We want a six-axis robot arm that serves beer. It takes a plastic cup, holds it tilted under a tap, rights it and sets it down for the guest. We'd sell about 800 a year to companies that build serving stations and bolt the arm into their own bar. The cup is 73 mm across under its 78 mm rim, 52 mm at the foot and 92 mm high. Some builders will fit their own tool, so I want 2 kg of payload and an ISO 9409-1-31.5-4-M5 flange, with nine signal lines and four 4 mm air tubes up to the forearm. Not every bar has compressed air.

The flange has to reach 450 mm from the middle of the foot, and the arm must turn 140° to each side and make a half turn in a second. Aim for 0.1 mm repeatability. Pointing forward it may be 200 mm wide, because it stands between taps, and at 17 kg or less one fitter can lift it. No cables outside: people wipe it down. It gets splashed but never hosed. It must hold still when the power fails, and start without homing after a three-month winter closure. A joint that overruns must be caught before it tears its cables, by something we can replace. The station frame has four M8 holes on a 130 mm square and two 6 mm pins, 45 mm ahead and 72 mm left of centre and diagonally opposite. Our existing cabinet drives six 200 V servos through one 37-pin, shell size 28 connector.

Works cost should stay under €6,500 without the cabinet. We turn, mill, grind, weld and assemble in house. Around us are moulders, forges, sheet-metal shops, foundries of every sort, extruders, gear cutters and printing bureaus.

## Design

## What a beer asks of the arm

A full cup weighs about 0.3 kg, so the builders' own tools set the load: 2 kg at the flange. The worst pose is the arm stretched level. The links are 210 mm from shoulder to elbow, then 210 mm along and 75 mm across to the wrist centre, then 70 mm to the flange. Reach is 210 + √(210² + 75²) + 70 = 503 mm. The shoulder lies on the waist axis, so this counts from the middle of the foot.

At 503 mm the payload alone takes 2 × 9.81 × 0.503 = 9.9 N m at the shoulder. I estimate another 18 N m for the arm's own weight.

## Staying slim between two taps

| Choice | Alternative | Why it loses |
|---|---|---|
| Shoulder and elbow motors inside the upper arm, with belts | Motor in line with the shoulder gear | The gear flange sits 53 mm from the middle; 12 mm of flange and cover plus a 92 mm motor reach 157 mm, and the limit is 100 mm |
| Two cheeks, drive on the left, cables on the right | One cheek | The cables would need a hollow shoulder gear; the one with a 21 mm bore has a 93 mm flange instead of 79 mm, and its belt would encircle the cables |
| Cast links | Milling from solid | The base alone needs a 220 × 160 × 143 mm block, 13.6 kg of aluminium |
| Fixed fork for the cup | Air gripper | Not every bar has air |

The crowned arm covers end 87 mm from the middle, so the arm is 174 mm wide.

## Holding a cup with no moving parts

The fork is a 12.7 mm plate with a 73.6 mm ring, in which the cup hangs by its 78 mm rim. The mouth is 68 mm wide. About 40 mm below the rim the cup is only 64 mm across, so the fork slides in there with 2 mm a side and then rises. Just under the rim the cup is 73 mm wide and can't leave through the mouth.

Laser-cut acetal needs no mould, which suits the cost aim.

## Six drives

Repeatability calls for gears without backlash, so every joint has a 100:1 strain wave unit with its own crossed-roller bearing. At J1 to J3 the belts add the remaining ratio. At full joint speed every motor runs at 5,400 rpm.

Rated torque is motor torque × ratio × 0.72. For the shoulder: 0.255 × 190 × 0.72 = 34.9 N m.

The J2 and J3 belts run from 20 teeth to 38 and 28. With 32 and 24 the ratios would be 160 and 120, which give 29.4 and 13.7 N m: about 2% too little with the arm stretched level and the load's centre 100 mm ahead of the flange. The larger pulleys cost J2 a sixth of its speed and J3 a seventh, and leave 171 and 231° a second.

| Axis | Motor, ratio | Rated / peak, N m | Needed |
|---|---|---|---|
| J1 waist | 80 W, 120 | 22 / 66 | acceleration only |
| J2 shoulder | 80 W, 190 | 34.9 / 70 | about 30 N m, stretched level with 2 kg centred 100 mm ahead of the flange |
| J3 elbow | 50 W, 140 | 16.0 / 36 | about 14 N m in the same pose (estimate) |
| J4 roll, J5 bend | 30 W, 100 | 6.8 / 11 | 3.3 N m with 2 kg centred 100 mm ahead of the flange, plus the wrist |
| J6 tool | 20 W, 100 | 4.6 / 11 | 2 N m with 2 kg centred 100 mm off axis |

J2, J3 and J5 have a ball bearing on the side away from the gear. Its journal is hollow and lets the cables through. Each motor has a spring-closed brake and an absolute encoder.

The J1 and J4 motors hang on milled aluminium brackets, and J2 and J3 on 3 mm aluminium plates. These lead the heat into the waist plate and the castings.

## Cables that twist but never show

The harness rises through the hollow waist gear, crosses shoulder and elbow through the journals, passes through J4 and ends in the wrist. Thin steel tubes keep it off the fast shafts at J1 and J4.

A joint twists the whole free length between two holds. J1 has 480 mm for 160°, or 333° a metre. J2 has room for only 205 mm: 120 / 0.205 = 585° a metre. The three lines that cross J5 have about 150 mm, or 800° a metre. J3 has about 160 mm for 70° either way from mid-travel, or 440° a metre. The lines must be rated for all this, but robot cables are commonly rated for 180 to 360° a metre. Lines that their maker rates high enough must be found for J2, J3 and J5, or the free lengths there increased.

## Catching a runaway joint

At J1, J2, J3 and J5 a hardened pin runs in a groove. Past the end of travel it squeezes a urethane pad, then meets a mild steel shoe. The highest load is at J2: 70 N m / 0.040 m = 1,750 N on a 6 × 3.04 mm tongue, or 96 MPa. The pin's chamfered end covers only half that thickness, so right under it the stress is about twice as high. J4 has a collar with a urethane ring. None of the arm's own cables crosses J6, so it has no stop. A builder's lines from the user plate to a tool do cross it, so a stop or another limit for J6 has still to be worked out.

## Keeping beer out

A 3 mm dam on the waist plate stands up inside the turret's skirt, the base lid has three drains and the user plate has a gasket. The covers have none, since the arm is wiped and not hosed. Beer that gets past them could bring the motors' 200 V to a wiping hand, so the motor plugs must be changed for splash-proof ones before release; whether these fit under the covers has to be worked out.

## Making 800 a year

| Pieces | Material | Process and what it asks |
|---|---|---|
| Base, turret, upper arm, elbow housing, fork, wrist body | A356 | Sand cast, then milled; 1.2° draft, cores for the hollows. Six die-casting tools would cost too much at this volume |
| Seven covers | ABS | Injection moulded; 1.5 to 3° draft, walls of 2 to 2.5 mm. One mould serves both fork covers |
| Waist plate, waist disc, wrist and tool adapters | 6061-T6 | Turned, then milled or drilled |
| Journals | 7075-T6 | Turned; pilot and bearing seat in one chucking |
| Tool flange | stainless 303 | Turned |
| Waist saddle, roll motor plate | 6061-T6 | Milled from bar |
| Other motor plates, elbow stay | 5052-H32, DC01 at J5 | Laser-cut |
| Panel, lid, stop shoes | DC01, zinc plated | Laser-cut |
| User plate, oval plates | stainless 304 | Laser-cut |
| Cable guides | stainless 304 tube | Sawn |
| Harness arm | 6061-T6 bar | Sawn, then drilled and tapped |
| Cup fork | acetal | Laser-cut, then drilled and tapped |
| Encoder board | FR4 | Etched and assembled |
| Pads, gasket | urethane, NBR | Laser-cut |

Bought: motors, belts, pulleys, bearings, connectors and the gear units. These are stock gear sets in cases made to our drawing. The supplier presses in the dowels of the J1 to J5 units before closing them, so that no press force crosses the bearing.

## Building and servicing it

1. The waist drive is built on its plate and lowered into the base. The disc follows, the harness is drawn up and tied to its post, and the turret goes over it.
2. The upper arm slides over the turret's head, and the elbow between its cheeks. Gears go in from the left, journals from the right.
3. Motors slide in with their belts. Forearm, fork and wrist follow.
4. The harness is drawn on through the arm and plugged to the motors, and the connector panel goes on.
5. J1 to J5 are mastered with a 3 mm gauge pin through two holes in line, J6 by the flange's dowel. Then the bottom lid and the covers go on.

The connector panel comes out backward with the encoder board and gives access to the backup cells. The J1 and J4 belts encircle the harness, so changing one means drawing the harness back.

## Check against the brief

The model still has motor plugs that aren't splash-proof.

| Target | Verdict |
|---|---|
| 2 kg payload | Not shown yet. By estimate the motors carry it, even stretched level with the load's centre 100 mm ahead of the flange: J2 then has 34.9 / 30, or 16% in hand, and J3 16.0 / 14, or 14%. This leaves out the motors' heat under closed covers and the gears' permitted average torque; both must be worked out before release, J3's size 14 gear first |
| Cup | Met on size; holding it at full tilt is to be tested |
| 450 mm reach | Met, 503 mm |
| 140° each way | Met, 160° |
| Half turn in 1 s | To be tested. 180 / 270 = 0.67 s, plus about 0.08 s of ramp with an estimated 1.1 kg m². Stretched out, the flange then does 2.4 m/s where guests reach for their cups, so our assembly instructions forbid a station to serve guests without a screen with a light curtain at its opening, wired into the cabinet's two-channel stop circuit. The station's builder supplies both; their distance follows from the stopping time, which we must measure before the first delivery |
| 0.1 mm repeatability | To be tested |
| 200 mm width | Met, 174 mm |
| 17 kg | Met, 15.16 kg with the cup holder |
| Flange, frame, cabinet connector, user lines | Met on size: four M5 on 31.5 mm, four 9 mm holes on a 130 mm square with two 6 mm pin holes, 37 pins in shell 28, nine lines and four tubes; a 5 mm dowel stands 4 mm out of the flange, so a builder's tool needs a hole for it. The cabinet's pin layout and encoder protocol must still be compared with our 30 used pins and RS-485 bus |
| No outside cables | Met; torsion life is open until suitable lines are found, then to be tested, J5 and J2 first |
| Splashes | Missed until splash-proof motor plugs are found that fit under the covers, whose joints are unsealed; to be tested with them in |
| Holds without power | To be tested; a brake on every axis |
| Three months off | To be tested. If the encoders draw under 1 mA, 3 × 2.4 Ah lasts 7,200 h, or 300 days |
| Overrun caught | To be tested at J1 to J5; at J6 a limit that protects a builder's lines has still to be worked out. A full-speed crash spends pad, shoe and pin, and at J2 may also damage the arm covers. Each shoe lies between two links, which must be parted to renew it |
| €6,500 | Not costed; suppliers' prices must be gathered and summed with our own machining and assembly costs before release. Castings, laser-cut parts, stock gear sets and the shared fork-cover mould serve it |

design.py (build123d, millimetres) builds the pieces and their assembly, and ends with product, the parts list, where each made piece names the folder of its shop programs. Part 1 of 4:

FILE: design.py
"""Six-axis arm with a cup fork, for serving beer.

Every link has X forward, Y to its left and Z up. The belts run on the left, the harness on the right.
"""
import math
from collections import namedtuple
from functools import cache

from build123d import *


# ---------------------------------------------------------------- axes
SHOULDER_Z, UPPER_ARM, ELBOW_OFFSET, FOREARM, FLANGE_X = 280, 210, 75, 210, 70
POSE = {"J1": 0, "J2": 36, "J3": 116, "J4": 0, "J5": -66, "J6": 32}
TRAVEL = {"J1": (-160, 160), "J2": (-120, 120), "J3": (19, 160), "J4": (-160, 160), "J5": (-120, 120), "J6": (-360, 360)}
SPEED = {"J1": 270, "J2": 170.5, "J3": 231.4, "J4": 324, "J5": 324, "J6": 324}

# ---------------------------------------------------------------- shop sizes
DRAFT = 1.2
SLOPE = math.tan(math.radians(DRAFT))
LEAD_IN, CAST_FILLET = 0.5, 3
PILOT_PLAY, SPIGOT_PLAY = 0.04, 0.16
RING_PRESS = 0.016  # the mean fit of a ring in its N7 seat; the bearings have C3 play
PIN_PRESS, PLUG_PRESS, RUBBER_PRESS = 0.012, 0.04, 0.7
PIN_SLIP, PIN_PLAY = 0.03, 0.2
STOP_SEAT = {4: 3.99, 8: 7.98, 10: 9.98}  # undersize reamers, so that every stop pin is tight
RING_PLAY, RING_FLOAT = 0.03, 0.5
PLATE, SHEET, THIN_SHEET = 3.04, 2.28, 0.91
PITCH = {2.5: 0.45, 3: 0.5, 4: 0.7, 5: 0.8}
CLEAR = {2.5: 2.9, 3: 3.4, 4: 4.5, 5: 5.5, 8: 9}
POINT = 0.5 / math.tan(math.radians(59))

# ---------------------------------------------------------------- base
FOOT, FOOT_TOP, FOOT_CORNER, FOOT_PAD, FOOT_BOLTS = 160, 20, 8, 45, 130
BASE_UNDERSIDE, BASE_TOP, BASE_R, BASE_WALL = 8, 143, 79, 5
BOX_BACK, BOX_HALF, BOX_TOP, BOX_RISE = -140, 54, 137, 4
RISE_HALF, RISE_TOP, RISE_SHOULDER = 34, 34, 18
BASE_RIM, BASE_MOUTH, BASE_BORE = 12, 126, 130
LID_D, LID_Z, LID_PCD, DRAIN_D, DRAIN_PCD = 148, 10, 138, 6, 112
HATCH_HALF, HATCH_Z = 43, (22, 122)
PANEL_HALF, PANEL_Z, PANEL_SCREW_Y, PANEL_SCREW_Z = 51, (11, 133), 45, (17, 127)
RECEPTACLE_AT, RECEPTACLE_D, RECEPTACLE_FLANGE, RECEPTACLE_BOLTS = (-18, 57), 44.5, 50.8, 39.7  # MIL-DTL-5015 shell 28
RECEPTACLE_BACK, RECEPTACLE_THREAD = 12, (41.3, 1.41)  # 1 5/8-18 UNEF
BACKSHELL_GRIP, BACKSHELL_ROOM, BACKSHELL_END, BACKSHELL_PCD, BACKSHELL_SEAT = 6, 9, 3, 22, 4.2
HARNESS_ARM, HARNESS_ARM_AT, HARNESS_ARM_BOLTS, HARNESS_ARM_CLIPS = (8, 20, 92), (37, 72), 12, (86, 76)
PANEL_SIGNAL_AT, PANEL_AIR_AT, PANEL_AIR_PITCH, EARTH_AT = (26, 70), (26, 37), 13, (10.5, 27)
BOARD_SIZE, BOARD_BOLTS, BOARD_Z, BOARD_STANDOFF = (78, 32, 1.6), (70, 24), 104, 8
CELL_D, CELL_LENGTH, CELL_PITCH, HOLDER_X, HOLDER_FLOOR, HOLDER_BOLTS = 14.5, 50.5, 15.5, -92, 2, 32
BOX_FLOOR, BASE_EARTH_AT, TURRET_EARTH_X, TAG_T, TAG_REACH = 14, (-119, -32), -34, 1, 9
WAIST_D, WAIST_TOP, WAIST_SPIGOT, WAIST_PCD = 165, 155, 7, 141
DAM_BORE, DAM_D, DAM_HEIGHT, DAM_GAP = 151, 154, 3, 1  # a labyrinth under the turret's skirt
DISC_D, DISC_T, DISC_PCD, DISC_ANGLES, DRIVER_HOLE = 128, 8, 110, (45, 90, 135, 225, 270, 315), 9

# ---------------------------------------------------------------- turret
SKIRT_Z, SKIRT_EDGE, SKIRT_CONE = 156, 161, (68, 189)
HUB_HALF, HEAD_R, TURRET_CROWN, TURRET_WALL = 41, 52, 1, 6
FLARE = [(44, 252), (37, 237), (35, 220), (39, 198), (52, 180), (71, 166), (88, 158)]
GABLE, GABLE_SLOPE, GABLE_RIDGE, GABLE_BLEND = [(39, 204), (47, 198), (66, 189), (90, 177)], 0.56, 20, 4
TURRET_OVAL, TURRET_OVAL_AT, TURRET_OVAL_HOLES = (26, 15), (80, 167), 15
HUB_ROOM, HUB_WEB, HUB_ACCESS, NECK_ROOM, SKIRT_ROOM = (-31, 17), (19, 27), 48, 35, 44

# ---------------------------------------------------------------- upper arm
SHOULDER_R, ELBOW_R, ARM_BACK, ARM_FRONT_R, ARM_WAIST_R = 54, 43, -34, 1500, 8
CHEEK_IN, CHEEK_OUT, CHEEK_INSET = 43, 53, 3.5
ARM_BOX, ARM_BLEND = [(0, 60), (28, 61), (35, 90), (26, 163), (0, 164), (-26.5, 163), (-26.5, 61)], 3.5
ARM_WINDOW = [(-22, 66), (22, 66), (22, 158.5), (-22, 158.5)]
ARM_COVER_RIM, ARM_COVER_TOP, ARM_CROWN_Z, ARM_CROWN_R, ARM_COVER_WALL, ARM_COVER_EDGE = 45, 87, 40, 1150, 2.5, 7
ARM_COVER_SCREWS = [(37, 179), (-25, 178), (46, 41), (-28, 41)]
COVER_POST, WELL_D, COVER_DRAFT = 15, 8.5, 1.5
ARM_CLIP_X, ARM_CLIP_Z, ARM_EARTH_AT = 38, (80, 145), (29, 112)

# ---------------------------------------------------------------- elbow
LUG_R, LUG_TOP, LUG_WALL = 42, 41, 6
GUSSET, LUG_HEEL = [(41, 5), (62, 33), (68, 41)], -33
BULKHEAD_X, BULKHEAD_HALF, ROLL_SEAT, ROLL_FOOT_SEAT = (50, 74), 36.5, 62, 53
SEAM_X, SEAM_GAP, SEAM_HALF, FOREARM_HALF = 88, 0.8, 43.5, 55
ELBOW_TAIL, TAIL_R, ELBOW_MID_HALF, TAIL_HALF, ELBOW_CREST_X = -101, 34, 41, 49, SEAM_X + 20
ELBOW_COVER_WALL, ELBOW_COVER_DRAFT, ELBOW_COVER_REBATE, FOREARM_EDGE = 2.2, 3, 0.5, 6
ELBOW_COVER_SCREWS, ELBOW_TIE_X, ELBOW_WELL_FLOOR, ELBOW_TIE = [(69, 97.5), (69, 52.5)], -81, 48, 85
STAY_ROOT, STAY_TIP, STAY_SCREW_X, STAY_SCREW_Z = (63, 17), 6, 56, 11
STAY_EAR, ELBOW_CLIP_LEAN, ELBOW_CLIP_RISE, ELBOW_CLIP_POST, ELBOW_EARTH_AT = 5, 16, 56, 12, (56, 101)
ELBOW_NOTCH = (22, 51.5, 28, 39)
ELBOW_OVAL, ELBOW_OVAL_AT, ELBOW_OVAL_HOLES = (32, 16), (60, 118), 20

# ---------------------------------------------------------------- fork and wrist
FORK_BACK = SEAM_X - FOREARM
FORK_R, FORK_HALF, FORK_CROWN, FORK_GAP, FORK_SWEEP, FORK_SWING = 38, 46, 2.5, 34.5, 50, 123
FORK_BOSS, FORK_SHELF_X, FORK_SHELF, FORK_CLIP_Z, FORK_EARTH_Z = 33.5, -46, (14, 50), -8, 6
FORK_FLOOR, FORK_SEAT, FORK_MOTOR_SEAT, FORK_RIM, FORK_BACK_WALL = 41, 39, 38, 4.5, 7
FORK_ROOM_X, FORK_ROOM_HALF, FORK_WINDOW, FORK_ACCESS, FORK_ACCESS_X = (-113, -57), 35, (-92, -57.5, 14), 40, -49
FORK_COVER_SCREWS, FORK_COVER_WALL = [(-117, 0), (-25, 34), (-25, -34)], 2
USER_AT, USER_PLATE, USER_SIGNAL_Y, USER_SCREW_Y, USER_AIR_Y, USER_AIR_PITCH = (-102, 20, 40.5), (35, 34), -9, 12, 5, 7
USER_WINDOW, USER_WINDOW_Y, GASKET_T, GASKET_SQUEEZE = (20, 27), -1.5, 1, 0.2
DSUB_BOLTS, DSUB_FLANGE, DSUB_SHELL, DSUB_BODY = 25, (30.8, 12.5), (16.3, 7.9), (19.3, 10.7)  # IEC 60807 shell DE; its D is drawn square
WRIST_D, WRIST_X, WRIST_HUB_D, WRIST_TAIL, WRIST_CAP_WALL = 65, (-30, 46), 58, 48, 2
WRIST_ROOM, WRIST_WEB, WRIST_ACCESS = (-21, 14.5, 15), (16, 20), 34
WRIST_WALL, WRIST_HOLLOW_X, WRIST_EARTH_AT, WRIST_EARTH_TURN = 5.5, (-18, 29), (-13, 21), 35
WRIST_CAP_SCREW_Z, WRIST_CAP_FLOOR = 25, 3
ADAPTER_T, ADAPTER_CUP, ADAPTER_FLOOR, O_RING, O_RING_GLAND = 5, 50, 5, (44, 1.5), (48, 1.15)
FLANGE_D, FLANGE_T, FLANGE_RECESS, FLANGE_PCD = 40, 12, (20, 6), 31.5  # ISO 9409-1-31.5-4-M5

# ---------------------------------------------------------------- tool
HOLDER_HUB_D, HOLDER_HUB, HOLDER_T, HOLDER_RING_R, HOLDER_TIP, HOLDER_GRIP = 52, (-8, 15), 12.7, 44, 22, 5
HOLDER_FACE, HOLDER_COVE, HOLDER_LAND = 11, 4.76, 0.5
HOLDER_MOUTH = 68  # it passes a standing cup by 2 mm a side with the forearm 5 mm above the counter
HOLDER_BUTT, HOLDER_SLOT, HOLDER_SCREW_HOLE = 7, 13, 6
CUP_X, CUP_RIM_D, CUP_TOP_D, CUP_FOOT_D, CUP_HEIGHT, CUP_BEAD, CUP_WALL = 86, 78, 73, 52, 92, 2.5, 0.5

# ---------------------------------------------------------------- drives
PULLEY_WIDTH = 9
Reducer = namedtuple("Reducer", "size flange_d flange_t pilot_d body cover_d cover_t pcd angles screw out_d out_pcd out_count out_screw spigot_d dowel shaft_d shaft bore grams")
Motor = namedtuple("Motor", "watts torque size stator brake encoder pilot_d pcd screw shaft_d shaft outlet grams")
Bearing = namedtuple("Bearing", "bore outside width split")
Journal = namedtuple("Journal", "bearing flange_d flange_t pilot_d pilot bore pcd screw")
Belt = namedtuple("Belt", "wheel pinion length height wheel_width pinion_width pinion_turn", defaults=[PULLEY_WIDTH, PULLEY_WIDTH, 0])
Plug = namedtuple("Plug", "body socket")
Stop = namedtuple("Stop", "radius pin length depth pull")
Buffer = namedtuple("Buffer", "overrun stroke shoe_t pad_t")
Clip = namedtuple("Clip", "bore reach")
SIX, EIGHT, FOUR = range(0, 360, 60), [22.5 + a for a in range(0, 360, 45)], range(45, 360, 90)
REDUCER = {
    "J1": Reducer(20, 93, 8, 72, 19, 64, 3, 82, EIGHT, 4, 56, 44, 8, 4, 30, 4, 28, 12.5, 21, (430, 110, 205, 105)),
    "J2": Reducer(17, 79, 8, 63, 25, 56, 4, 71, SIX, 4, 46, 30, 6, 5, 16, 4, 8, 10, 0, (420, 100, 160, 60)),
    "J3": Reducer(14, 68, 5, 54, 22, 48, 2, 61, EIGHT, 3, 40, 28, 6, 4, 16, 4, 8, 10, 0, (220, 70, 120, 45)),
    "J4": Reducer(14, 64, 5, 48, 20, 44, 6, 56, SIX, 3, 38, 29, 6, 3, 20, 3, 20, 16, 17, (175, 30, 80, 45)),
    "J5": Reducer(11, 58, 3, 44, 18, 38, 1, 51, SIX, 3, 32, 18, 4, 3, 10, 3, 5, 7.5, 0, (115, 35, 65, 25)),
    "J6": Reducer(11, 64, 6, 44, 0, 44, 13, 57, range(0, 360, 30), 3, 32, 13, 3, 3, 6, 3, 5, 0, 0, (65, 100, 80, 35)),
}
REDUCTION, SPIGOT, EFFICIENCY = 100, 2.5, 0.72
REDUCER_PEAK = {"J1": 82, "J2": 70, "J3": 36, "J4": 11, "J5": 11, "J6": 11}
# A motor's outlet is how far from its rear the sockets stand on its flank; with 0 they are on the rear face.
MOTOR_80 = Motor(80, 0.255, 40, 44, 28, 20, 30, 46, 4, 8, 22, 0, 560)
MOTOR_50 = Motor(50, 0.159, 40, 36, 28, 20, 30, 46, 4, 8, 22, 0, 480)
MOTOR_30 = Motor(30, 0.095, 25, 42, 22, 18, 20, 28, 2.5, 5, 13, 5.5, 230)
MOTOR_20 = Motor(20, 0.064, 25, 34, 22, 18, 20, 28, 2.5, 5, 13, 5.5, 200)
MOTOR = {"J1": MOTOR_80._replace(outlet=14), "J2": MOTOR_80, "J3": MOTOR_50, "J4": MOTOR_30, "J5": MOTOR_30, "J6": MOTOR_20}
BELT = {"J1": Belt(42, 35, 204, 12.5), "J2": Belt(38, 20, 264, 13), "J3": Belt(28, 20, 219, 8.5), "J4": Belt(32, 32, 162, 18, pinion_turn=45),
        "J5": Belt(20, 20, 204, 4.5, 7, 8)}  # the narrow J5 pulleys are set flush with their shafts' ends, 2 mm and more under the cover
BELT_PITCH, BELT_WIDTH, BELT_BACK, PITCH_LINE, PULLEY_RIM, SHAFT_FLAT = 3, 6, 1.3, 0.38, 1.8, 0.5  # GT3
KEYED_SHAFT, KEY, KEY_DEPTH, KEY_ROOM, MOTOR_KEY, INPUT_KEY = 8, 2, 1.2, 1, 16, 8  # DIN 6885 A
CAM_HUB_D, CAM_HUB_BACK, CAM_SCREW_Z = 13, 2, 6.3
POWER_PLUG, ENCODER_PLUG = Plug((6, 10, 8), (3.5, 8, 6)), Plug((6, 11, 6), (3.5, 9, 4))  # neither goes on the other's socket
PLUGS = (POWER_PLUG, ENCODER_PLUG)
ARM_JOURNAL = Journal(Bearing(40, 52, 7, 44.4), 66, 3, 44, CHEEK_OUT - HUB_HALF, 32, 56, 4)
WRIST_JOURNAL = Journal(Bearing(25, 37, 7, 28.8), 42, 3, 28, FORK_SEAT - WRIST_D / 2, 19, 35, 3)
# Past each end of its travel a hardened pin squeezes a urethane pad by its stroke, and at the overrun angle meets the flat tongue of a mild steel shoe.
# The tongue bears twice the drive's peak torque, and in a crash it is upset before its seat is; pad, shoe and pin can be renewed.
STOP = {"J1": Stop(DISC_PCD / 2, 10, 20, 7.5, 0), "J2": Stop(40, 10, 18, 6.5, 6), "J3": Stop(33.5, 8, 18, 6.5, 5), "J4": Stop(34, 8, 22, 5, 0), "J5": Stop(23.5, 4, 10, 4, 2.5)}
BUFFER = {"J1": Buffer(4, 3.5, PLATE, 4), "J2": Buffer(3, 2, PLATE, 4), "J3": Buffer(4, 2.2, PLATE, 4), "J5": Buffer(4, 1.5, SHEET, 2)}
STOP_PLAY, STOP_SLOT, STOP_SLOT_CORNER, STOP_EAR, SHOE_PLAY, SHOE_TONGUE, SHOE_SHARE = 1, 4, 1.7, 1, 0.3, 4, 0.6
WAIST_PIN_SEAT, ROLL_STOP_R, ROLL_STOP_ANGLE, ROLL_COLLAR_D, ROLL_PAD_D, ROLL_PIN_SEAT = 12, 39, 225, 16, 18, 9
# An axis is mastered with a gauge pin through two reamed holes, which are in line at 0 (J3: at 90); J6 by the flange's dowel hole. Radius and angle about the axis:
GAUGE_PIN, DATUM = 3, {"J1": (DISC_PCD / 2, 152), "J2": (42, 270), "J3": (36, 90), "J4": (36, 135), "J5": (25, 0)}
SADDLE_R, SADDLE_ANGLE, SADDLE_HEIGHT, SADDLE_BRIDGE, SADDLE_GAP = (REDUCER["J1"].flange_d / 2 + 0.2, 61.5), 38, 29, 8, 42
SADDLE_BOLT_ANGLE, SADDLE_GRIP, WAIST_PLATE_BOLTS = 11, 4, [(-3, 27.5), (-3, -27.5)]
ROLL_PLATE, ROLL_PLATE_HEIGHT, ROLL_PLATE_WEB, ROLL_PLATE_GAP, ROLL_MOTOR_GRIP = [(14, 31.5), (-7, 31.5), (-14, 14)], 18, 4, 38, 1.5
ROLL_PLATE_BOLTS, ROLL_FOOT_GRIP, ROLL_FOOT_POCKET, CHANNEL_CORNER = [(6, 26), (6, -26)], 4, (9.5, 7.5, 3.5), 8.5
ARM_PLATE_BOLTS = [(x, y) for x in (-26.5, 26.5) for y in (-15.5, 15.5)]
FORK_PLATE_BOLTS = [(x, y) for x in (-8, 14) for y in (-20, 20)]
ARM_PLATE_X, ARM_PLATE_HALF, TENSION_SLOT, TENSION_EYE, TENSION_EYE_X = (-30.5, 43), 21.5, 2, 4, 36
BUNDLE_D, BUSH_BORE, BUSH_LENGTH, SLEEVE_WALL, SLEEVE_LENGTH = 17, 13.5, 4, 1.5, 16
TRUNK_CLIP, BRANCH_CLIP, LEAD_CLIP, CLIP_T = Clip(BUNDLE_D + 0.2, 16), Clip(15.2, 16), Clip(7, 10), 1.5
HARNESS_POST, TIE_Z, TIE_SPAN, TIE_T, TIE_WIDTH, WRIST_TIE_X = 60, 215, 14.1, 1, 3.6, -26
MOUTH_GRIP, MOUTH_WALL, MOUTH_LIP = 4, 1.5, 2.5


def centres(axis):
    """Distance from motor to reducer at which the belt is taut."""
    belt = BELT[axis]
    free = belt.length - BELT_PITCH * (belt.wheel + belt.pinion) / 2
    step = BELT_PITCH * (belt.wheel - belt.pinion) / math.pi
    return (free + math.sqrt(free**2 - 2 * step**2)) / 4


# ---------------------------------------------------------------- places
FRONT, BACK, LEFT, RIGHT, UP, DOWN = (1, 0, 0), (-1, 0, 0), (0, 1, 0), (0, -1, 0), (0, 0, 1), (0, 0, -1)


def facing(way, x=0, y=0, z=0, along=None):
    """A place whose Z points that way."""
    return Plane((x, y, z), x_dir=along or (LEFT if way[0] else FRONT), z_dir=way).location


def ring(place, pcd, angles):
    return [place * Rot(0, 0, a) * Pos(pcd / 2, 0) for a in angles]


def spread(place, points):
    return [place * Pos(x, y) for x, y in points]


def corners(a, b):
    return [(x * a / 2, y * b / 2) for x, y in ((-1, -1), (1, -1), (1, 1), (-1, 1))]


def raised(places, height):
    return [p * Pos(0, 0, height) for p in places]


def behind(places, depth):
    """The same places, met from the far side of a wall."""
    return [p * Pos(0, 0, -depth) * Rot(180, 0, 0) for p in places]


REDUCER_AT = {
    "J1": facing(DOWN, z=BASE_TOP - WAIST_SPIGOT),
    "J2": facing(LEFT, y=CHEEK_OUT, along=UP),
    "J3": facing(LEFT, 0, HUB_WEB[1] + 1 + REDUCER["J3"].body, UPPER_ARM, along=DOWN),
    "J4": facing(BACK, ROLL_SEAT + REDUCER["J4"].flange_t, 0, ELBOW_OFFSET),
    "J5": facing(LEFT, y=FORK_SEAT, along=BACK),
    "J6": facing(BACK, WRIST_X[1] + ADAPTER_T + REDUCER["J6"].flange_t),
}
OUTPUT_AT = {
    "J1": facing(DOWN, z=SKIRT_Z),
    "J2": facing(LEFT, 0, HUB_WEB[1], SHOULDER_Z),
    "J3": facing(LEFT, y=HUB_WEB[1]),
    "J4": facing(BACK, FORK_BACK),
    "J5": facing(LEFT, y=WRIST_WEB[1]),
    "J6": facing(BACK, -FLANGE_T),
}
OUTPUT_GRIP = {"J1": DISC_T, "J2": HUB_WEB[1] - HUB_WEB[0], "J3": HUB_WEB[1] - HUB_WEB[0], "J4": FORK_BACK_WALL, "J5": WRIST_WEB[1] - WRIST_WEB[0], "J6": 3}
ADAPTER_BACK = WRIST_X[1] + ADAPTER_T - REDUCER["J6"].cover_t - ADAPTER_FLOOR
MOTOR_AT = {
    "J1": facing(UP, centres("J1"), 0, BASE_TOP - WAIST_SPIGOT - SADDLE_HEIGHT - PLATE, along=BACK),
    "J2": facing(LEFT, 0, CHEEK_OUT, centres("J2")),
    "J3": facing(LEFT, 0, CHEEK_OUT, UPPER_ARM - centres("J3")),
    "J4": facing(FRONT, ROLL_FOOT_SEAT - ROLL_PLATE_HEIGHT, centres("J4"), ELBOW_OFFSET, along=RIGHT),
    "J5": facing(LEFT, -centres("J5"), FORK_MOTOR_SEAT, along=BACK),
    "J6": facing(FRONT, ADAPTER_BACK, along=RIGHT),
}
ARM_PLATES = [MOTOR_AT["J2"], MOTOR_AT["J3"]]
ARM_JOURNALS = [facing(RIGHT, 0, -CHEEK_OUT, z) for z in (0, UPPER_ARM)]
ARM_CLIPS = [facing(RIGHT, ARM_CLIP_X, -CHEEK_OUT, z) for z in ARM_CLIP_Z]
ELBOW_POST = facing(RIGHT, y=-HUB_HALF) * Rot(0, 0, -ELBOW_CLIP_LEAN) * Pos(BRANCH_CLIP.reach, ELBOW_CLIP_RISE)
ELBOW_CLIP, FORK_CLIP = ELBOW_POST * Pos(0, 0, -ELBOW_CLIP_POST) * Rot(180, 0, 0), facing(RIGHT, FORK_SHELF_X, -FORK_SEAT, FORK_CLIP_Z, along=UP)
TURRET_POST = ring(facing(UP, z=SKIRT_Z + DISC_T), REDUCER["J1"].out_pcd, EIGHT)[0]
TURRET_TIE = TURRET_POST * Pos(-TIE_SPAN, 0, TIE_Z - SKIRT_Z - DISC_T)
ROLL_STOP = ring(facing(FRONT, BULKHEAD_X[1], 0, ELBOW_OFFSET), 2 * ROLL_STOP_R, [ROLL_STOP_ANGLE])
FORK_JOURNAL = facing(RIGHT, y=-FORK_SEAT)
TURRET_FAR, ELBOW_FAR, WRIST_FAR = facing(RIGHT, 0, -HUB_HALF, SHOULDER_Z), facing(RIGHT, y=-HUB_HALF), facing(RIGHT, y=-WRIST_D / 2)
PANEL_X = BOX_BACK - PLATE
PANEL = facing(FRONT, PANEL_X)
LID = facing(UP, z=LID_Z - SHEET)
PANEL_TAG = PANEL * Pos(*EARTH_AT, PLATE)
TRUNK_TAG = PANEL_TAG * Pos(0, 0, TAG_T) * Rot(0, 0, 60)
PANEL_ARM = PANEL * Pos(*HARNESS_ARM_AT, PLATE)
PANEL_CLIPS = [facing(BACK, -HARNESS_ARM[0] / 2, 0, z, along=way) for z, way in zip(HARNESS_ARM_CLIPS, (RIGHT, LEFT))]
BASE_CLIP, WAIST_LEAD_CLIP = (PANEL_ARM * place for place in PANEL_CLIPS)
BASE_TAG, TURRET_TAG = facing(UP, *BASE_EARTH_AT, BOX_FLOOR, along=RIGHT), facing(UP, TURRET_EARTH_X, 0, SKIRT_Z + DISC_T)
ARM_TAG = facing(RIGHT, ARM_EARTH_AT[0], -CHEEK_OUT, ARM_EARTH_AT[1], along=DOWN)
ELBOW_TAG = facing(RIGHT, ELBOW_EARTH_AT[0], -HUB_HALF, ELBOW_EARTH_AT[1], along=UP)
FORK_TAG, WRIST_TAG = facing(RIGHT, FORK_SHELF_X, -FORK_SEAT, FORK_EARTH_Z), facing(BACK, WRIST_X[0], *WRIST_EARTH_AT) * Rot(0, 0, WRIST_EARTH_TURN)
STAY = facing(RIGHT, 0, -HUB_HALF, ELBOW_OFFSET)
USER_SEAT = facing(UP, *USER_AT)
USER = USER_SEAT * Pos(0, 0, GASKET_T - GASKET_SQUEEZE)
TURRET_PAD = facing(LEFT, 0, *TURRET_OVAL_AT)
ELBOW_PAD = facing(UP, ELBOW_OVAL_AT[0], 0, ELBOW_OVAL_AT[1], along=LEFT)
FLANGE_FACE = facing(FRONT)

# ---------------------------------------------------------------- machined features
# Each place is a mouth with Z out of the metal. Kinds: drill, tap, ream, flat (counterbore, spot face), pocket (milled), bore (H7 seat).
Holes = namedtuple("Holes", "kind places d depth through", defaults=[False])
Recess = namedtuple("Recess", "place width height corner depth")
Groove = namedtuple("Groove", "place radius width depth start end")


def stop_track(axis, place, middle):
    """The groove of a stop pin, and a slot across each end, whose flat back bears the shoe and the pad; X of a slot points at the pin."""
    (low, high), stop = TRAVEL[axis], STOP[axis]
    width = stop.pin + STOP_PLAY
    lean = math.degrees(math.asin((stop.pin / 2 + SHOE_TONGUE + STOP_SLOT / 2) / 2 / stop.radius))
    slot = (high - low) / 2 + BUFFER[axis].overrun + 2 * lean
    end = slot - math.degrees((width / 2 - 1.5) / stop.radius)
    return [Groove(place, stop.radius, width, stop.depth, middle - end, middle + end),
            *(Recess(place * Rot(0, 0, middle + way * slot) * Pos(stop.radius, 0) * Rot(0, 0, -way * (90 + lean)), STOP_SLOT, width + 2 * STOP_EAR, STOP_SLOT_CORNER, stop.depth) for way in (-1, 1))]


def datum(axis, face, depth, through=False):
    """A hole for the gauge pin, in a face that is centred on the axis."""
    radius, angle = DATUM[axis]
    return Holes("ream", ring(face, 2 * radius, [angle]), GAUGE_PIN, depth, through)


def from_behind(holes):
    return holes._replace(places=behind(holes.places, holes.depth))


def set_screw_places(first, second):
    """Two places a quarter turn apart round a shaft along Z, at these radii."""
    return [facing(RIGHT, y=-first), facing(FRONT, second)]


def output_bolts(axis, place):
    unit = REDUCER[axis]
    return ring(place, unit.out_pcd, range(0, 360, 360 // unit.out_count))


def output_dowel(axis, place):
    unit = REDUCER[axis]
    return ring(place, unit.out_pcd, [180 / unit.out_count])


def output_holes(axis, depth=None):
    """Pilot, bolt circle and dowel by which a link sits on its reducer. The dowel only clocks it and has play; in the small tool flange it also drives."""
    unit, place, depth = REDUCER[axis], OUTPUT_AT[axis], depth or OUTPUT_GRIP[axis]
    kind, play = ("ream", PIN_SLIP) if axis == "J6" else ("drill", PIN_PLAY)
    return [Holes("bore" if unit.spigot_d > 20 else "ream", [place], unit.spigot_d, depth, True),
            Holes("drill", output_bolts(axis, place), CLEAR[unit.out_screw], depth, True),
            Holes(kind, output_dowel(axis, place), unit.dowel + play, depth, True)]


def flange_bolts(axis):
    return ring(REDUCER_AT[axis], REDUCER[axis].pcd, REDUCER[axis].angles)


def motor_bolts(motor, place=Location()):
    return ring(place, motor.pcd, (45, 225))


def hub_cuts(axis, far, half, journal, reach_d):
    """A hub between two cheeks: room for the reducer on the left, bearing seat and way for the driver on the right."""
    output_y, bearing = OUTPUT_AT[axis].position.Y, journal.bearing
    return [Holes("pocket", behind([far], 2 * half), REDUCER[axis].pilot_d + 2, half - output_y), *output_holes(axis),
            Holes("pocket", [far], reach_d, half + output_y - OUTPUT_GRIP[axis]), Holes("bore", [far], bearing.outside - RING_PRESS, bearing.width)]


TRACK = {"J1": stop_track("J1", facing(UP, z=WAIST_TOP), 0), "J2": stop_track("J2", TURRET_FAR, 90),
         "J3": stop_track("J3", ELBOW_FAR, sum(TRAVEL["J3"]) / 2 - 180), "J5": stop_track("J5", WRIST_FAR, 180)}

PANEL_BOLTS = [(s * PANEL_SCREW_Y, z) for s in (-1, 1) for z in PANEL_SCREW_Z]
WAIST_TAPS = Holes("tap", ring(facing(UP, z=BASE_TOP), WAIST_PCD, range(30, 360, 60)), 5, 10)
WAIST_DOWEL = Holes("ream", ring(facing(UP, z=BASE_TOP), WAIST_PCD, [180]), 4, 6)
LID_TAPS = Holes("tap", ring(facing(DOWN, z=LID_Z), LID_PCD, FOUR), 4, 7)
PANEL_TAPS = Holes("tap", behind(spread(PANEL, PANEL_BOLTS), -PLATE), 4, 7)
HOLDER_HOLES = Holes("drill", [facing(DOWN, HOLDER_X, s * HOLDER_BOLTS, BASE_UNDERSIDE) for s in (-1, 1)], CLEAR[3], BOX_FLOOR - BASE_UNDERSIDE, True)
EARTH_HOLE = Holes("drill", [facing(DOWN, *BASE_EARTH_AT, BASE_UNDERSIDE)], CLEAR[4], BOX_FLOOR - BASE_UNDERSIDE, True)
BASE_CUTS = [
    Holes("pocket", [facing(DOWN)], LID_D + 2, LID_Z), LID_TAPS, HOLDER_HOLES, EARTH_HOLE,
    Holes("drill", spread(facing(DOWN), corners(FOOT_BOLTS, FOOT_BOLTS)), CLEAR[8], FOOT_TOP, True),
    Holes("ream", spread(facing(DOWN), [(FOOT_PAD, -FOOT / 2 + FOOT_CORNER), (-FOOT_PAD, FOOT / 2 - FOOT_CORNER)]), 6, 8),
    Holes("flat", spread(facing(UP, z=FOOT_TOP), corners(FOOT_BOLTS, FOOT_BOLTS)), 17, 2),
    Holes("bore", [facing(UP, z=BASE_TOP)], BASE_BORE, WAIST_SPIGOT + 1), WAIST_TAPS, WAIST_DOWEL, PANEL_TAPS,
]

SADDLE_TAPS = Holes("tap", ring(REDUCER_AT["J1"], sum(SADDLE_R), (-SADDLE_BOLT_ANGLE, SADDLE_BOLT_ANGLE)), 4, 7.2)
SADDLE_CUTS = [
    Recess(REDUCER_AT["J1"] * Pos(SADDLE_R[0] + 5, 0, SADDLE_HEIGHT), SADDLE_GAP, SADDLE_GAP, CHANNEL_CORNER, SADDLE_HEIGHT - SADDLE_BRIDGE),
    Holes("drill", raised(SADDLE_TAPS.places, SADDLE_BRIDGE), CLEAR[4], SADDLE_BRIDGE, True), Holes("flat", raised(SADDLE_TAPS.places, SADDLE_BRIDGE), 8, SADDLE_BRIDGE - SADDLE_GRIP),
    Holes("tap", behind(spread(MOTOR_AT["J1"], WAIST_PLATE_BOLTS), -PLATE), 4, 9),
]
DRIVER_HOLES = Holes("drill", ring(facing(UP, z=WAIST_TOP), DISC_PCD, DISC_ANGLES), DRIVER_HOLE, WAIST_TOP - BASE_TOP + WAIST_SPIGOT, True)
WAIST_PLATE_CUTS = [
    Holes("drill", raised(WAIST_TAPS.places, WAIST_TOP - BASE_TOP), CLEAR[5], WAIST_TOP - BASE_TOP, True),
    Holes("flat", raised(WAIST_TAPS.places, WAIST_TOP - BASE_TOP), 9.5, 8), DRIVER_HOLES,
    Holes("ream", behind(WAIST_DOWEL.places, 0), 4, 6), Holes("tap", flange_bolts("J1"), 4, 9.2), SADDLE_TAPS, *TRACK["J1"],
    from_behind(datum("J1", facing(UP, z=WAIST_TOP - STOP["J1"].depth), DRIVER_HOLES.depth - STOP["J1"].depth, True)),
]

TURRET_TAPS = Holes("tap", ring(facing(DOWN, z=SKIRT_Z + DISC_T), DISC_PCD, DISC_ANGLES), 4, 8)
WAIST_STOP_PIN = Holes("ream", [facing(DOWN, STOP["J1"].radius, 0, SKIRT_Z)], STOP_SEAT[STOP["J1"].pin], DISC_T, True)
TURRET_DOWEL = Holes("ream", raised(WAIST_STOP_PIN.places, -DISC_T), STOP["J1"].pin + PIN_SLIP, WAIST_PIN_SEAT - DISC_T + 0.5)  # the stop pin stands on into the turret, and clocks it
TURRET_EARTH = Holes("tap", [facing(DOWN, TURRET_EARTH_X, 0, SKIRT_Z)], 4, DISC_T, True)
WAIST_DISC_CUTS = [
    *output_holes("J1")[1:], Holes("drill", raised(TURRET_TAPS.places, DISC_T), CLEAR[4], DISC_T, True), Holes("flat", raised(TURRET_TAPS.places, DISC_T), 8, 4.5),
    from_behind(datum("J1", facing(UP, z=SKIRT_Z + DISC_T), DISC_T, True)), WAIST_STOP_PIN, TURRET_EARTH, Holes("tap", behind([TURRET_POST], DISC_T), 4, DISC_T, True),
]

TURRET_PLUG = Holes("tap", [facing(FRONT, HEAD_R - 2, 0, SHOULDER_Z)], 4, TURRET_WALL, True)
DAM_RECESS = Holes("pocket", [facing(DOWN, z=SKIRT_Z)], DAM_D + 2 * DAM_GAP, DAM_HEIGHT)
TURRET_CUTS = [
    DAM_RECESS, Holes("bore", raised(DAM_RECESS.places, -DAM_HEIGHT), DISC_D, DISC_T - DAM_HEIGHT), TURRET_TAPS, TURRET_DOWEL,
    *hub_cuts("J2", TURRET_FAR, HUB_HALF, ARM_JOURNAL, HUB_ACCESS), *TRACK["J2"], datum("J2", TURRET_FAR, 5),
    Holes("tap", ring(TURRET_PAD, TURRET_OVAL_HOLES, (0, 180)), 4, 7), Holes("flat", raised(TURRET_PLUG.places, 4), 9, 4), TURRET_PLUG,
]

ARM_POST_TAPS = Holes("tap", [facing(way, x, way[1] * CHEEK_OUT, z) for way in (LEFT, RIGHT) for x, z in ARM_COVER_SCREWS], 3, 6)
ARM_PLATE_TAPS = Holes("tap", [p for place in ARM_PLATES for p in spread(place, ARM_PLATE_BOLTS)], 3, 6.5)
ARM_JOURNAL_TAPS = Holes("tap", [p for place in ARM_JOURNALS for p in ring(place, ARM_JOURNAL.pcd, FOUR)], 4, CHEEK_OUT - CHEEK_IN, True)
ARM_STOP_PINS = {axis: Holes("ream", [facing(RIGHT, 0, -CHEEK_OUT, z)], STOP_SEAT[STOP[axis].pin], CHEEK_OUT - CHEEK_IN, True)
                 for axis, z in (("J2", STOP["J2"].radius), ("J3", UPPER_ARM - STOP["J3"].radius))}
ELBOW_SEAT = REDUCER_AT["J3"].position.Y
UPPER_ARM_CUTS = [
    Holes("bore", [REDUCER_AT["J2"]], REDUCER["J2"].pilot_d, CHEEK_OUT - CHEEK_IN, True), Holes("tap", flange_bolts("J2"), 4, CHEEK_OUT - CHEEK_IN, True),
    Holes("pocket", [facing(LEFT, 0, CHEEK_OUT, UPPER_ARM)], REDUCER["J3"].flange_d + 1, CHEEK_OUT - ELBOW_SEAT),
    Holes("bore", [REDUCER_AT["J3"]], REDUCER["J3"].pilot_d, ELBOW_SEAT - CHEEK_IN, True), Holes("tap", flange_bolts("J3"), 3, ELBOW_SEAT - CHEEK_IN, True),
    Holes("bore", ARM_JOURNALS, ARM_JOURNAL.pilot_d, CHEEK_OUT - CHEEK_IN, True),
    *(datum(axis, place, CHEEK_OUT - CHEEK_IN, True) for axis, place in zip(("J2", "J3"), ARM_JOURNALS)),
    ARM_JOURNAL_TAPS, *ARM_STOP_PINS.values(), ARM_POST_TAPS, ARM_PLATE_TAPS, Holes("tap", ARM_CLIPS, 3, 5.5), Holes("tap", [ARM_TAG], 4, 8.5),
]

ROLL_PLATE_CUTS = [
    Recess(Pos(0, 0, ROLL_PLATE_HEIGHT), 2 * (ROLL_PLATE[0][0] + CHANNEL_CORNER + 1), ROLL_PLATE_GAP, CHANNEL_CORNER, ROLL_PLATE_HEIGHT - ROLL_PLATE_WEB),
    *(Recess(place, *ROLL_FOOT_POCKET, ROLL_PLATE_HEIGHT - ROLL_FOOT_GRIP) for place in spread(facing(DOWN), ROLL_PLATE_BOLTS)),
    *(Recess(place, CLEAR[3] + 0.1 + TENSION_SLOT, CLEAR[3] + 0.1, CLEAR[3] / 2, ROLL_FOOT_GRIP + 0.5) for place in spread(Pos(0, 0, ROLL_PLATE_HEIGHT), ROLL_PLATE_BOLTS)),
    Holes("bore", [facing(DOWN)], MOTOR_30.pilot_d, ROLL_PLATE_WEB, True), Holes("drill", raised(motor_bolts(MOTOR_30), ROLL_PLATE_WEB), CLEAR[2.5], ROLL_PLATE_WEB, True),
    Holes("flat", raised(motor_bolts(MOTOR_30), ROLL_PLATE_WEB), 5, ROLL_PLATE_WEB - ROLL_MOTOR_GRIP),
]
ROLL_FEET = behind(spread(MOTOR_AT["J4"], ROLL_PLATE_BOLTS), -ROLL_PLATE_HEIGHT)
ROLL_PLATE_SEAT = Recess(facing(BACK, BULKHEAD_X[0], centres("J4") - 2, ELBOW_OFFSET), ROLL_PLATE_CUTS[0].width, 2 * ROLL_PLATE[0][1] + 1, CHANNEL_CORNER, ROLL_FOOT_SEAT - BULKHEAD_X[0])
ROLL_TAPS = Holes("tap", behind(flange_bolts("J4"), -REDUCER["J4"].flange_t), 3, 6.5)
ELBOW_COVER_TAPS = Holes("tap", [facing(way, x, way[1] * HUB_HALF, z) for way in (LEFT, RIGHT) for x, z in ELBOW_COVER_SCREWS], 3, 6)
STAY_SCREWS = [(STAY_SCREW_X, s * STAY_SCREW_Z) for s in (-1, 1)]
STAY_TAPS = Holes("tap", spread(STAY, STAY_SCREWS), 4, 7)
ELBOW_CUTS = [
    *hub_cuts("J3", ELBOW_FAR, HUB_HALF, ARM_JOURNAL, HUB_ACCESS), *TRACK["J3"], datum("J3", ELBOW_FAR, 5),
    ELBOW_COVER_TAPS, STAY_TAPS, Holes("tap", [ELBOW_TAG], 4, 8.5), Holes("tap", ROLL_STOP, 5, 12.5),
    Holes("pocket", [facing(FRONT, BULKHEAD_X[1], 0, ELBOW_OFFSET)], REDUCER["J4"].flange_d + 1, BULKHEAD_X[1] - ROLL_SEAT),
    Holes("bore", [facing(FRONT, ROLL_SEAT, 0, ELBOW_OFFSET)], REDUCER["J4"].cover_d, ROLL_SEAT - BULKHEAD_X[0], True), ROLL_TAPS,
    Holes("drill", behind(ROLL_FEET, BULKHEAD_X[1] - ROLL_FOOT_SEAT), CLEAR[4], BULKHEAD_X[1] - ROLL_FOOT_SEAT - 8), Holes("tap", behind(ROLL_FEET, 8), 3, 10, True),
    ROLL_PLATE_SEAT, Holes("tap", ring(ELBOW_PAD, ELBOW_OVAL_HOLES, (0, 180)), 4, 6), datum("J4", facing(FRONT, BULKHEAD_X[1], 0, ELBOW_OFFSET), 5),
]

FORK_COVER_TAPS = Holes("tap", [facing(way, x, way[1] * FORK_HALF, z) for way in (LEFT, RIGHT) for x, z in FORK_COVER_SCREWS], 3, 7)
FORK_PLATE_TAPS = Holes("tap", spread(MOTOR_AT["J5"], FORK_PLATE_BOLTS), 3, FORK_MOTOR_SEAT - FORK_BOSS, True)
FORK_JOURNAL_TAPS = Holes("tap", ring(FORK_JOURNAL, WRIST_JOURNAL.pcd, FOUR), 3, FORK_SEAT - FORK_BOSS, True)
FORK_STOP_PIN = Holes("ream", ring(FORK_JOURNAL, 2 * STOP["J5"].radius, [180]), STOP_SEAT[STOP["J5"].pin], FORK_SEAT - FORK_BOSS, True)
ROLL_STOP_PIN = Holes("ream", behind(ring(facing(FRONT, FORK_BACK), 2 * STOP["J4"].radius, [ROLL_STOP_ANGLE - 180]), 0), STOP_SEAT[STOP["J4"].pin], ROLL_PIN_SEAT + 1, True)
USER_BOLTS = [(s * DSUB_BOLTS / 2, y) for y in (USER_SIGNAL_Y, USER_SCREW_Y) for s in (-1, 1)]
USER_AIR = [(x, y + USER_AIR_Y) for x, y in corners(USER_AIR_PITCH, USER_AIR_PITCH)]
USER_TAPS = Holes("tap", spread(USER_SEAT, USER_BOLTS), 3, 7)
FORK_CUTS = [
    *output_holes("J4"), Holes("pocket", [facing(way, y=way[1] * FORK_FLOOR) for way in (LEFT, RIGHT)], REDUCER["J5"].flange_d + 2, FORK_FLOOR - FORK_SEAT),
    Holes("bore", [REDUCER_AT["J5"]], REDUCER["J5"].pilot_d, FORK_SEAT - FORK_BOSS, True), Holes("tap", flange_bolts("J5"), 3, FORK_SEAT - FORK_BOSS, True),
    Holes("bore", [FORK_JOURNAL], WRIST_JOURNAL.pilot_d, FORK_SEAT - FORK_BOSS, True), FORK_JOURNAL_TAPS, FORK_STOP_PIN, FORK_COVER_TAPS,
    Recess(MOTOR_AT["J5"] * Pos(3, 0, FORK_FLOOR - FORK_MOTOR_SEAT), 40, 52, 4, FORK_FLOOR - FORK_MOTOR_SEAT), FORK_PLATE_TAPS,
    datum("J5", FORK_JOURNAL, FORK_SEAT - FORK_BOSS, True), from_behind(datum("J4", facing(FRONT, FORK_BACK + ROLL_STOP_PIN.depth), ROLL_STOP_PIN.depth, True)),
    Recess(USER_SEAT * Pos(0, 0, 3.5), USER_PLATE[0] + 1, USER_PLATE[1] + 1, 3.5, 3.5), Recess(USER_SEAT * Pos(0, USER_WINDOW_Y), *USER_WINDOW, 3.5, 7), USER_TAPS,
    Recess(facing(RIGHT, FORK_SHELF_X, -FORK_FLOOR), *FORK_SHELF, 4, FORK_FLOOR - FORK_SEAT), Holes("tap", [FORK_CLIP], 3, 5.5), Holes("tap", [FORK_TAG], 4, 8.5), ROLL_STOP_PIN,
    Holes("flat", [facing(FRONT, FORK_ACCESS_X + 5)], FORK_ACCESS, FORK_ACCESS_X + 5 - FORK_BACK - FORK_BACK_WALL),
]

WRIST_TAPS = Holes("tap", behind(flange_bolts("J6"), -REDUCER["J6"].flange_t - ADAPTER_T), 3, 6.5)
WRIST_CAP_TAPS = Holes("tap", [facing(BACK, WRIST_X[0], 0, s * WRIST_CAP_SCREW_Z) for s in (-1, 1)], 3, 6)
ADAPTER_SEAT = Holes("bore", [facing(FRONT, WRIST_X[1])], ADAPTER_CUP, WRIST_X[1] - ADAPTER_BACK + 1)
WRIST_CUTS = [*hub_cuts("J5", WRIST_FAR, WRIST_D / 2, WRIST_JOURNAL, WRIST_ACCESS), *TRACK["J5"], datum("J5", WRIST_FAR, 4),
              ADAPTER_SEAT, WRIST_TAPS, WRIST_CAP_TAPS, Holes("tap", [WRIST_TAG], 4, 8.5)]

ADAPTER_CUTS = [
    Holes("drill", raised(WRIST_TAPS.places, ADAPTER_T), CLEAR[3], ADAPTER_T, True),
    Holes("drill", raised(motor_bolts(MOTOR_20, MOTOR_AT["J6"]), ADAPTER_FLOOR), CLEAR[2.5], ADAPTER_FLOOR, True),
    Holes("flat", raised(motor_bolts(MOTOR_20, MOTOR_AT["J6"]), ADAPTER_FLOOR), 5, 3),
]
KEY_HOLES = Holes("drill", [MOTOR_AT["J6"] * Pos(0, 0, CAM_SCREW_Z) * p for p in set_screw_places(ADAPTER_CUP / 2, ADAPTER_CUP / 2)], 2.5, 4, True)  # to the wave generator's set screws
FLANGE_TAPS = Holes("tap", ring(FLANGE_FACE, FLANGE_PCD, FOUR), 5, 8)
FLANGE_DOWEL = Holes("ream", ring(FLANGE_FACE, FLANGE_PCD, [0]), 5, 7)
FLANGE_FLOOR = FLANGE_T - FLANGE_RECESS[1]
FLANGE_SCREWS = behind(output_bolts("J6", OUTPUT_AT["J6"]), FLANGE_FLOOR)
FLANGE_CUTS = [
    FLANGE_TAPS, FLANGE_DOWEL, output_holes("J6", FLANGE_FLOOR)[2],
    Holes("drill", FLANGE_SCREWS, CLEAR[3], FLANGE_FLOOR, True), Holes("flat", FLANGE_SCREWS, 6, FLANGE_FLOOR - OUTPUT_GRIP["J6"]),
]
TOOL_ADAPTER_CUTS = [
    Recess(facing(FRONT, HOLDER_HUB[1]), HOLDER_HUB_D + 8, HOLDER_SLOT, 3.5, HOLDER_HUB[1] - HOLDER_BUTT),
    Holes("drill", raised(FLANGE_TAPS.places, HOLDER_HUB[1]), CLEAR[5], HOLDER_HUB[1], True),
    Holes("flat", raised(FLANGE_TAPS.places, HOLDER_HUB[1]), 11, HOLDER_HUB[1] - HOLDER_GRIP), Holes("ream", raised(FLANGE_DOWEL.places, HOLDER_BUTT), 5 + PIN_SLIP, HOLDER_BUTT, True),
]
CUP_FORK_CUTS = [Holes("tap", [facing(BACK, HOLDER_BUTT)], 5, 21)]


def journal_cuts(journal):
    return [Holes("drill", ring(facing(UP, z=journal.flange_t), journal.pcd, FOUR), CLEAR[journal.screw], journal.flange_t, True)]


# ---------------------------------------------------------------- turned outlines: (radius, height), from one end face to the other
def stepped(steps, way=1):
    """Steps (diameter, from, to) as an outline with a lead-in at each edge that stands out; way is -1 in a bore."""
    points = []
    for k, (d, start, end) in enumerate(steps):
        r, lead = d / 2, math.copysign(LEAD_IN, end - start)
        points += [(r - way * LEAD_IN, start), (r, start + lead)] if k == 0 or way * (d - steps[k - 1][0]) > 0 else [(r, start)]
        points += [(r, end - lead), (r - way * LEAD_IN, end)] if k == len(steps) - 1 or way * (d - steps[k + 1][0]) > 0 else [(r, end)]
    return points


Turned = namedtuple("Turned", "outside inside")
WAIST_PLATE = Turned(stepped([(BASE_BORE - SPIGOT_PLAY, BASE_TOP - WAIST_SPIGOT, BASE_TOP), (WAIST_D, BASE_TOP, WAIST_TOP), (DAM_D, WAIST_TOP, WAIST_TOP + DAM_HEIGHT)]),
                     stepped([(REDUCER["J1"].pilot_d, BASE_TOP - WAIST_SPIGOT, WAIST_TOP), (DAM_BORE, WAIST_TOP, WAIST_TOP + DAM_HEIGHT)], -1))

WAIST_DISC = Turned(stepped([(DISC_D - SPIGOT_PLAY, SKIRT_Z, SKIRT_Z + DISC_T)]), stepped([(REDUCER["J1"].spigot_d, SKIRT_Z, SKIRT_Z + DISC_T)], -1))
ADAPTER_FRONT = WRIST_X[1] + ADAPTER_T
ADAPTER = Turned(stepped([(ADAPTER_CUP - PILOT_PLAY, ADAPTER_BACK, WRIST_X[1]), (WRIST_D, WRIST_X[1], ADAPTER_FRONT)]),
                 stepped([(MOTOR_20.pilot_d, ADAPTER_BACK, ADAPTER_BACK + ADAPTER_FLOOR - 0.3),
                          (REDUCER["J6"].cover_d, ADAPTER_BACK + ADAPTER_FLOOR - 0.3, ADAPTER_FRONT - O_RING_GLAND[1]),
                          (O_RING_GLAND[0], ADAPTER_FRONT - O_RING_GLAND[1], ADAPTER_FRONT)], -1))
TOOL_FLANGE = Turned(stepped([(FLANGE_D - 0.02, -FLANGE_T, 0)]),
                     stepped([(REDUCER["J6"].spigot_d, -FLANGE_T, -FLANGE_RECESS[1]), (FLANGE_RECESS[0], -FLANGE_RECESS[1], 0)], -1))
TOOL_ADAPTER = Turned(stepped([(HOLDER_HUB_D, *HOLDER_HUB)]), stepped([(FLANGE_D, HOLDER_HUB[0], 0), (HOLDER_SCREW_HOLE, 0, HOLDER_HUB[1])], -1))


def journal_outline(journal):
    tip, shoulder = -journal.pilot - journal.bearing.width, RING_FLOAT - journal.pilot
    return Turned(stepped([(journal.bearing.bore - RING_PLAY, tip, shoulder), (journal.pilot_d - PILOT_PLAY, shoulder, 0), (journal.flange_d, 0, journal.flange_t)]),
                  stepped([(journal.bore, tip, journal.flange_t)], -1))


# ---------------------------------------------------------------- modelling aids
def side(y):
    """The plane at y on which a side view (x, z) is sketched; its normal is -Y."""
    return Plane.XZ.offset(-y)


def polygon(points, plane=Plane.XZ, corner=0):
    with BuildSketch(plane) as sketch:
        turn = sum(a[0] * b[1] - b[0] * a[1] for a, b in zip(points, [*points[1:], points[0]]))
        Polygon(*(points if turn > 0 else points[::-1]), align=None)
        if corner:
            fillet(sketch.vertices(), corner)
    return sketch.sketch


def panel(plane, x0, x1, y0, y1, corner=0):
    return polygon([(x0, y0), (x1, y0), (x1, y1), (x0, y1)], plane, corner)


def half_section(turned, axis=Axis.Z):
    points = turned.outside + turned.inside[::-1]
    return polygon(points if axis == Axis.Z else [(x, r) for r, x in points])


@cache
def hole_form(kind, d, depth, through):
    """What the tools leave of one hole."""
    r = d / 2
    mouth = [(0, 0), (r + LEAD_IN, 0), (r, -LEAD_IN)] if kind in ("bore", "ream") else [(0, 0), (r, 0)]
    floor = [(0, -depth)]
    if not through and kind in ("tap", "ream"):
        core, deeper = (d - PITCH[d], 2 * PITCH[d]) if kind == "tap" else (d - 0.2, 1)
        floor = [(core / 2, -depth), (core / 2, -depth - deeper), (0, -depth - deeper - POINT * core)]
    with BuildPart() as form:
        revolve(polygon([*mouth, (r, -depth), *floor]), Axis.Z)
    return form.part


def cutters(cuts):
    """The solids that a list of machined features takes away."""
    solids = []
    for cut in cuts:
        if isinstance(cut, Holes):
            solids.append([place * hole_form(cut.kind, cut.d, cut.depth, cut.through) for place in cut.places])
            continue
        with BuildPart() as form:
            with BuildSketch(Plane(cut.place)):
                if isinstance(cut, Recess):
                    RectangleRounded(cut.width, cut.height, cut.corner)
                else:
                    SlotArc(Edge.make_circle(cut.radius, start_angle=cut.start, end_angle=cut.end), cut.width)
            extrude(amount=-cut.depth)
        solids.append([form.part])
    return solids


def machine(cuts):
    """Cuts the features into the part that is being built."""
    for solids in cutters(cuts):
        add(solids, mode=Mode.SUBTRACT)


def peg(x, z, d, y0, y1, draft=COVER_DRAFT):
    """A round boss or well along Y, d across at y0; with a positive draft it widens toward y1."""
    with BuildPart() as form:
        revolve(polygon([(0, y0), (d / 2, y0), (d / 2 + abs(y1 - y0) * math.tan(math.radians(draft)), y1), (0, y1)], Plane.XY), Axis.Y)
    return Pos(x, 0, z) * form.part


def edges_within(part, holds):
    return [edge for edge in part.edges() if all(holds(edge @ t) for t in (0, 0.5, 1))]


def crown_edges(part):
    """The edges round a cover's outer face."""
    return max(part.faces(), key=lambda face: face.center().Y).edges()


# ---------------------------------------------------------------- base
@cache
def base_skin(stock=0):
    top, back, height = BASE_TOP + stock, BOX_BACK - stock, BASE_TOP + stock - BASE_UNDERSIDE
    parting = Plane.XY.offset(BASE_UNDERSIDE)
    with BuildPart() as box:
        extrude(panel(parting, back - SLOPE * height, 0, -BOX_HALF, BOX_HALF), height, taper=DRAFT)
        extrude(polygon([(back - 2 * stock, 0), (0, 0), (0, BOX_TOP + BOX_RISE), (back - 2 * stock, BOX_TOP)]), BOX_HALF + 1, both=True, mode=Mode.INTERSECT)
        fillet(box.faces().sort_by(Axis.Z)[-1].edges().filter_by(lambda edge: abs(edge.center().Y) > 1), 5)
    with BuildPart() as rise:
        extrude(panel(parting, -FOOT / 2, FOOT / 2, -FOOT / 2, FOOT / 2, FOOT_CORNER), RISE_TOP - BASE_UNDERSIDE, taper=DRAFT)
        for way in (-1, 1):
            shoulder = [(RISE_HALF, RISE_TOP), (RISE_HALF + RISE_SHOULDER, FOOT_TOP), (FOOT, FOOT_TOP), (FOOT, RISE_TOP)]
            extrude(polygon([(way * x, z) for x, z in shoulder]), FOOT, both=True, mode=Mode.SUBTRACT)
    with BuildPart() as skin:
        with BuildSketch(parting):
            Circle(BASE_R)
        extrude(amount=height, taper=DRAFT)
        add([box.part, rise.part])
        with BuildSketch(parting):
            with Locations(*corners(FOOT - FOOT_PAD, FOOT - FOOT_PAD)):
                RectangleRounded(FOOT_PAD, FOOT_PAD, FOOT_CORNER)
        extrude(amount=-BASE_UNDERSIDE - stock, taper=DRAFT)
        fillet(edges_within(skin.part, lambda p: BASE_R - 3 < math.hypot(p.X, p.Y) < BASE_R and FOOT_TOP - 0.1 < p.Z < BASE_TOP - 0.5), CAST_FILLET)
    return skin.part


def box_section(x, roof):
    low, high = [BOX_HALF - BASE_WALL - SLOPE * (z - BASE_UNDERSIDE) for z in (BOX_FLOOR, roof)]
    return polygon([(-low, BOX_FLOOR), (low, BOX_FLOOR), (high, roof), (-high, roof)], Plane.YZ.offset(x), 12)


@cache
def base_room(reach=5):
    low, high, mouth, notch = LID_Z + BASE_RIM, BASE_TOP - BASE_RIM - 2, BASE_MOUTH / 2, MOTOR_80.size / 2 + 2.5
    wall_r = [BASE_R - BASE_WALL - SLOPE * (z - BASE_UNDERSIDE) for z in (low, high)]
    with BuildPart() as box:
        extrude(box_section(BOX_BACK + BASE_RIM, BOX_TOP - BASE_WALL + 1), -BOX_BACK - BASE_RIM - BASE_R)
        fillet(box.edges().filter_by(Plane.YZ), CAST_FILLET)
    with BuildPart() as room:
        revolve(polygon([(0, -reach), (mouth, -reach), (mouth, low - 2), (wall_r[0], low + 2), (wall_r[1], high - 4), (mouth, high), (mouth, BASE_TOP + reach), (0, BASE_TOP + reach)]), Axis.Z)
        fillet(room.edges().filter_by(GeomType.CIRCLE).filter_by_position(Axis.Z, low - 2, high), CAST_FILLET)
        extrude(panel(Plane.XY.offset(-reach), 0, centres("J1") + notch, -notch, notch, 5), low + 4 + reach)
        add(box.part)
        extrude(box_section(-BASE_R - BASE_RIM, high - 4), BASE_R + BASE_RIM - BOX_HALF)
        extrude(panel(Plane.YZ.offset(BOX_BACK - reach), -HATCH_HALF, HATCH_HALF, *HATCH_Z, 5), BASE_RIM + reach + 1)
    return room.part


@cache
def make_base():
    with BuildPart() as base:
        add(base_skin())
        add(base_room(), mode=Mode.SUBTRACT)
        machine(BASE_CUTS)
    return base.part


@cache
def make_waist_plate():
    with BuildPart() as plate:
        revolve(half_section(WAIST_PLATE), Axis.Z)
        machine(WAIST_PLATE_CUTS)
    return plate.part


@cache
def make_waist_disc():
    with BuildPart() as disc:
        revolve(half_section(WAIST_DISC), Axis.Z)
        machine(WAIST_DISC_CUTS)
    return disc.part


def saddle_outline(z):
    with BuildSketch(Plane.XY.offset(z)) as outline:
        Circle(SADDLE_R[1])
        Circle(SADDLE_R[0], mode=Mode.SUBTRACT)
        Polygon((0, 0), *[Vector(2 * SADDLE_R[1], 0).rotate(Axis.Z, way * SADDLE_ANGLE) for way in (-1, 1)], align=None, mode=Mode.INTERSECT)
        fillet([v for v in outline.vertices() if abs(v.Y) > 1], 2)
    return outline.sketch


@cache
def make_waist_motor_saddle():
    """It nests round the reducer's flange, straddles the motor's pulley, and leads the motor's heat into the waist plate."""
    with BuildPart() as saddle:
        extrude(saddle_outline(BASE_TOP - WAIST_SPIGOT), -SADDLE_HEIGHT)
        machine(SADDLE_CUTS)
    return saddle.part


# ---------------------------------------------------------------- turret
def turret_outline(y, swell, bottom):
    flare = [(x + swell, z + swell * (z < FLARE[2][1])) for x, z in FLARE]
    flare[0] = (math.sqrt((HEAD_R + swell) ** 2 - (SHOULDER_Z - FLARE[0][1]) ** 2), FLARE[0][1])
    (x0, z0), (x1, z1) = flare[0], flare[-1]
    with BuildSketch(side(y)) as outline:
        with BuildLine():
            ThreePointArc((x0, z0), (0, SHOULDER_Z + HEAD_R + swell), (-x0, z0))
            for way in (-1, 1):
                Spline([(way * x, z) for x, z in flare], tangents=[(way * (z0 - SHOULDER_Z), -x0), (way * (x1 - flare[-2][0]), z1 - flare[-2][1])])
            Polyline((-x1, z1), (-x1, bottom), (x1, bottom), (x1, z1))
        make_face()
    return outline.sketch


def oval(place, size):
    with BuildSketch(Plane(place)) as sketch:
        Ellipse(size[0] / 2, size[1] / 2)
    return sketch.sketch
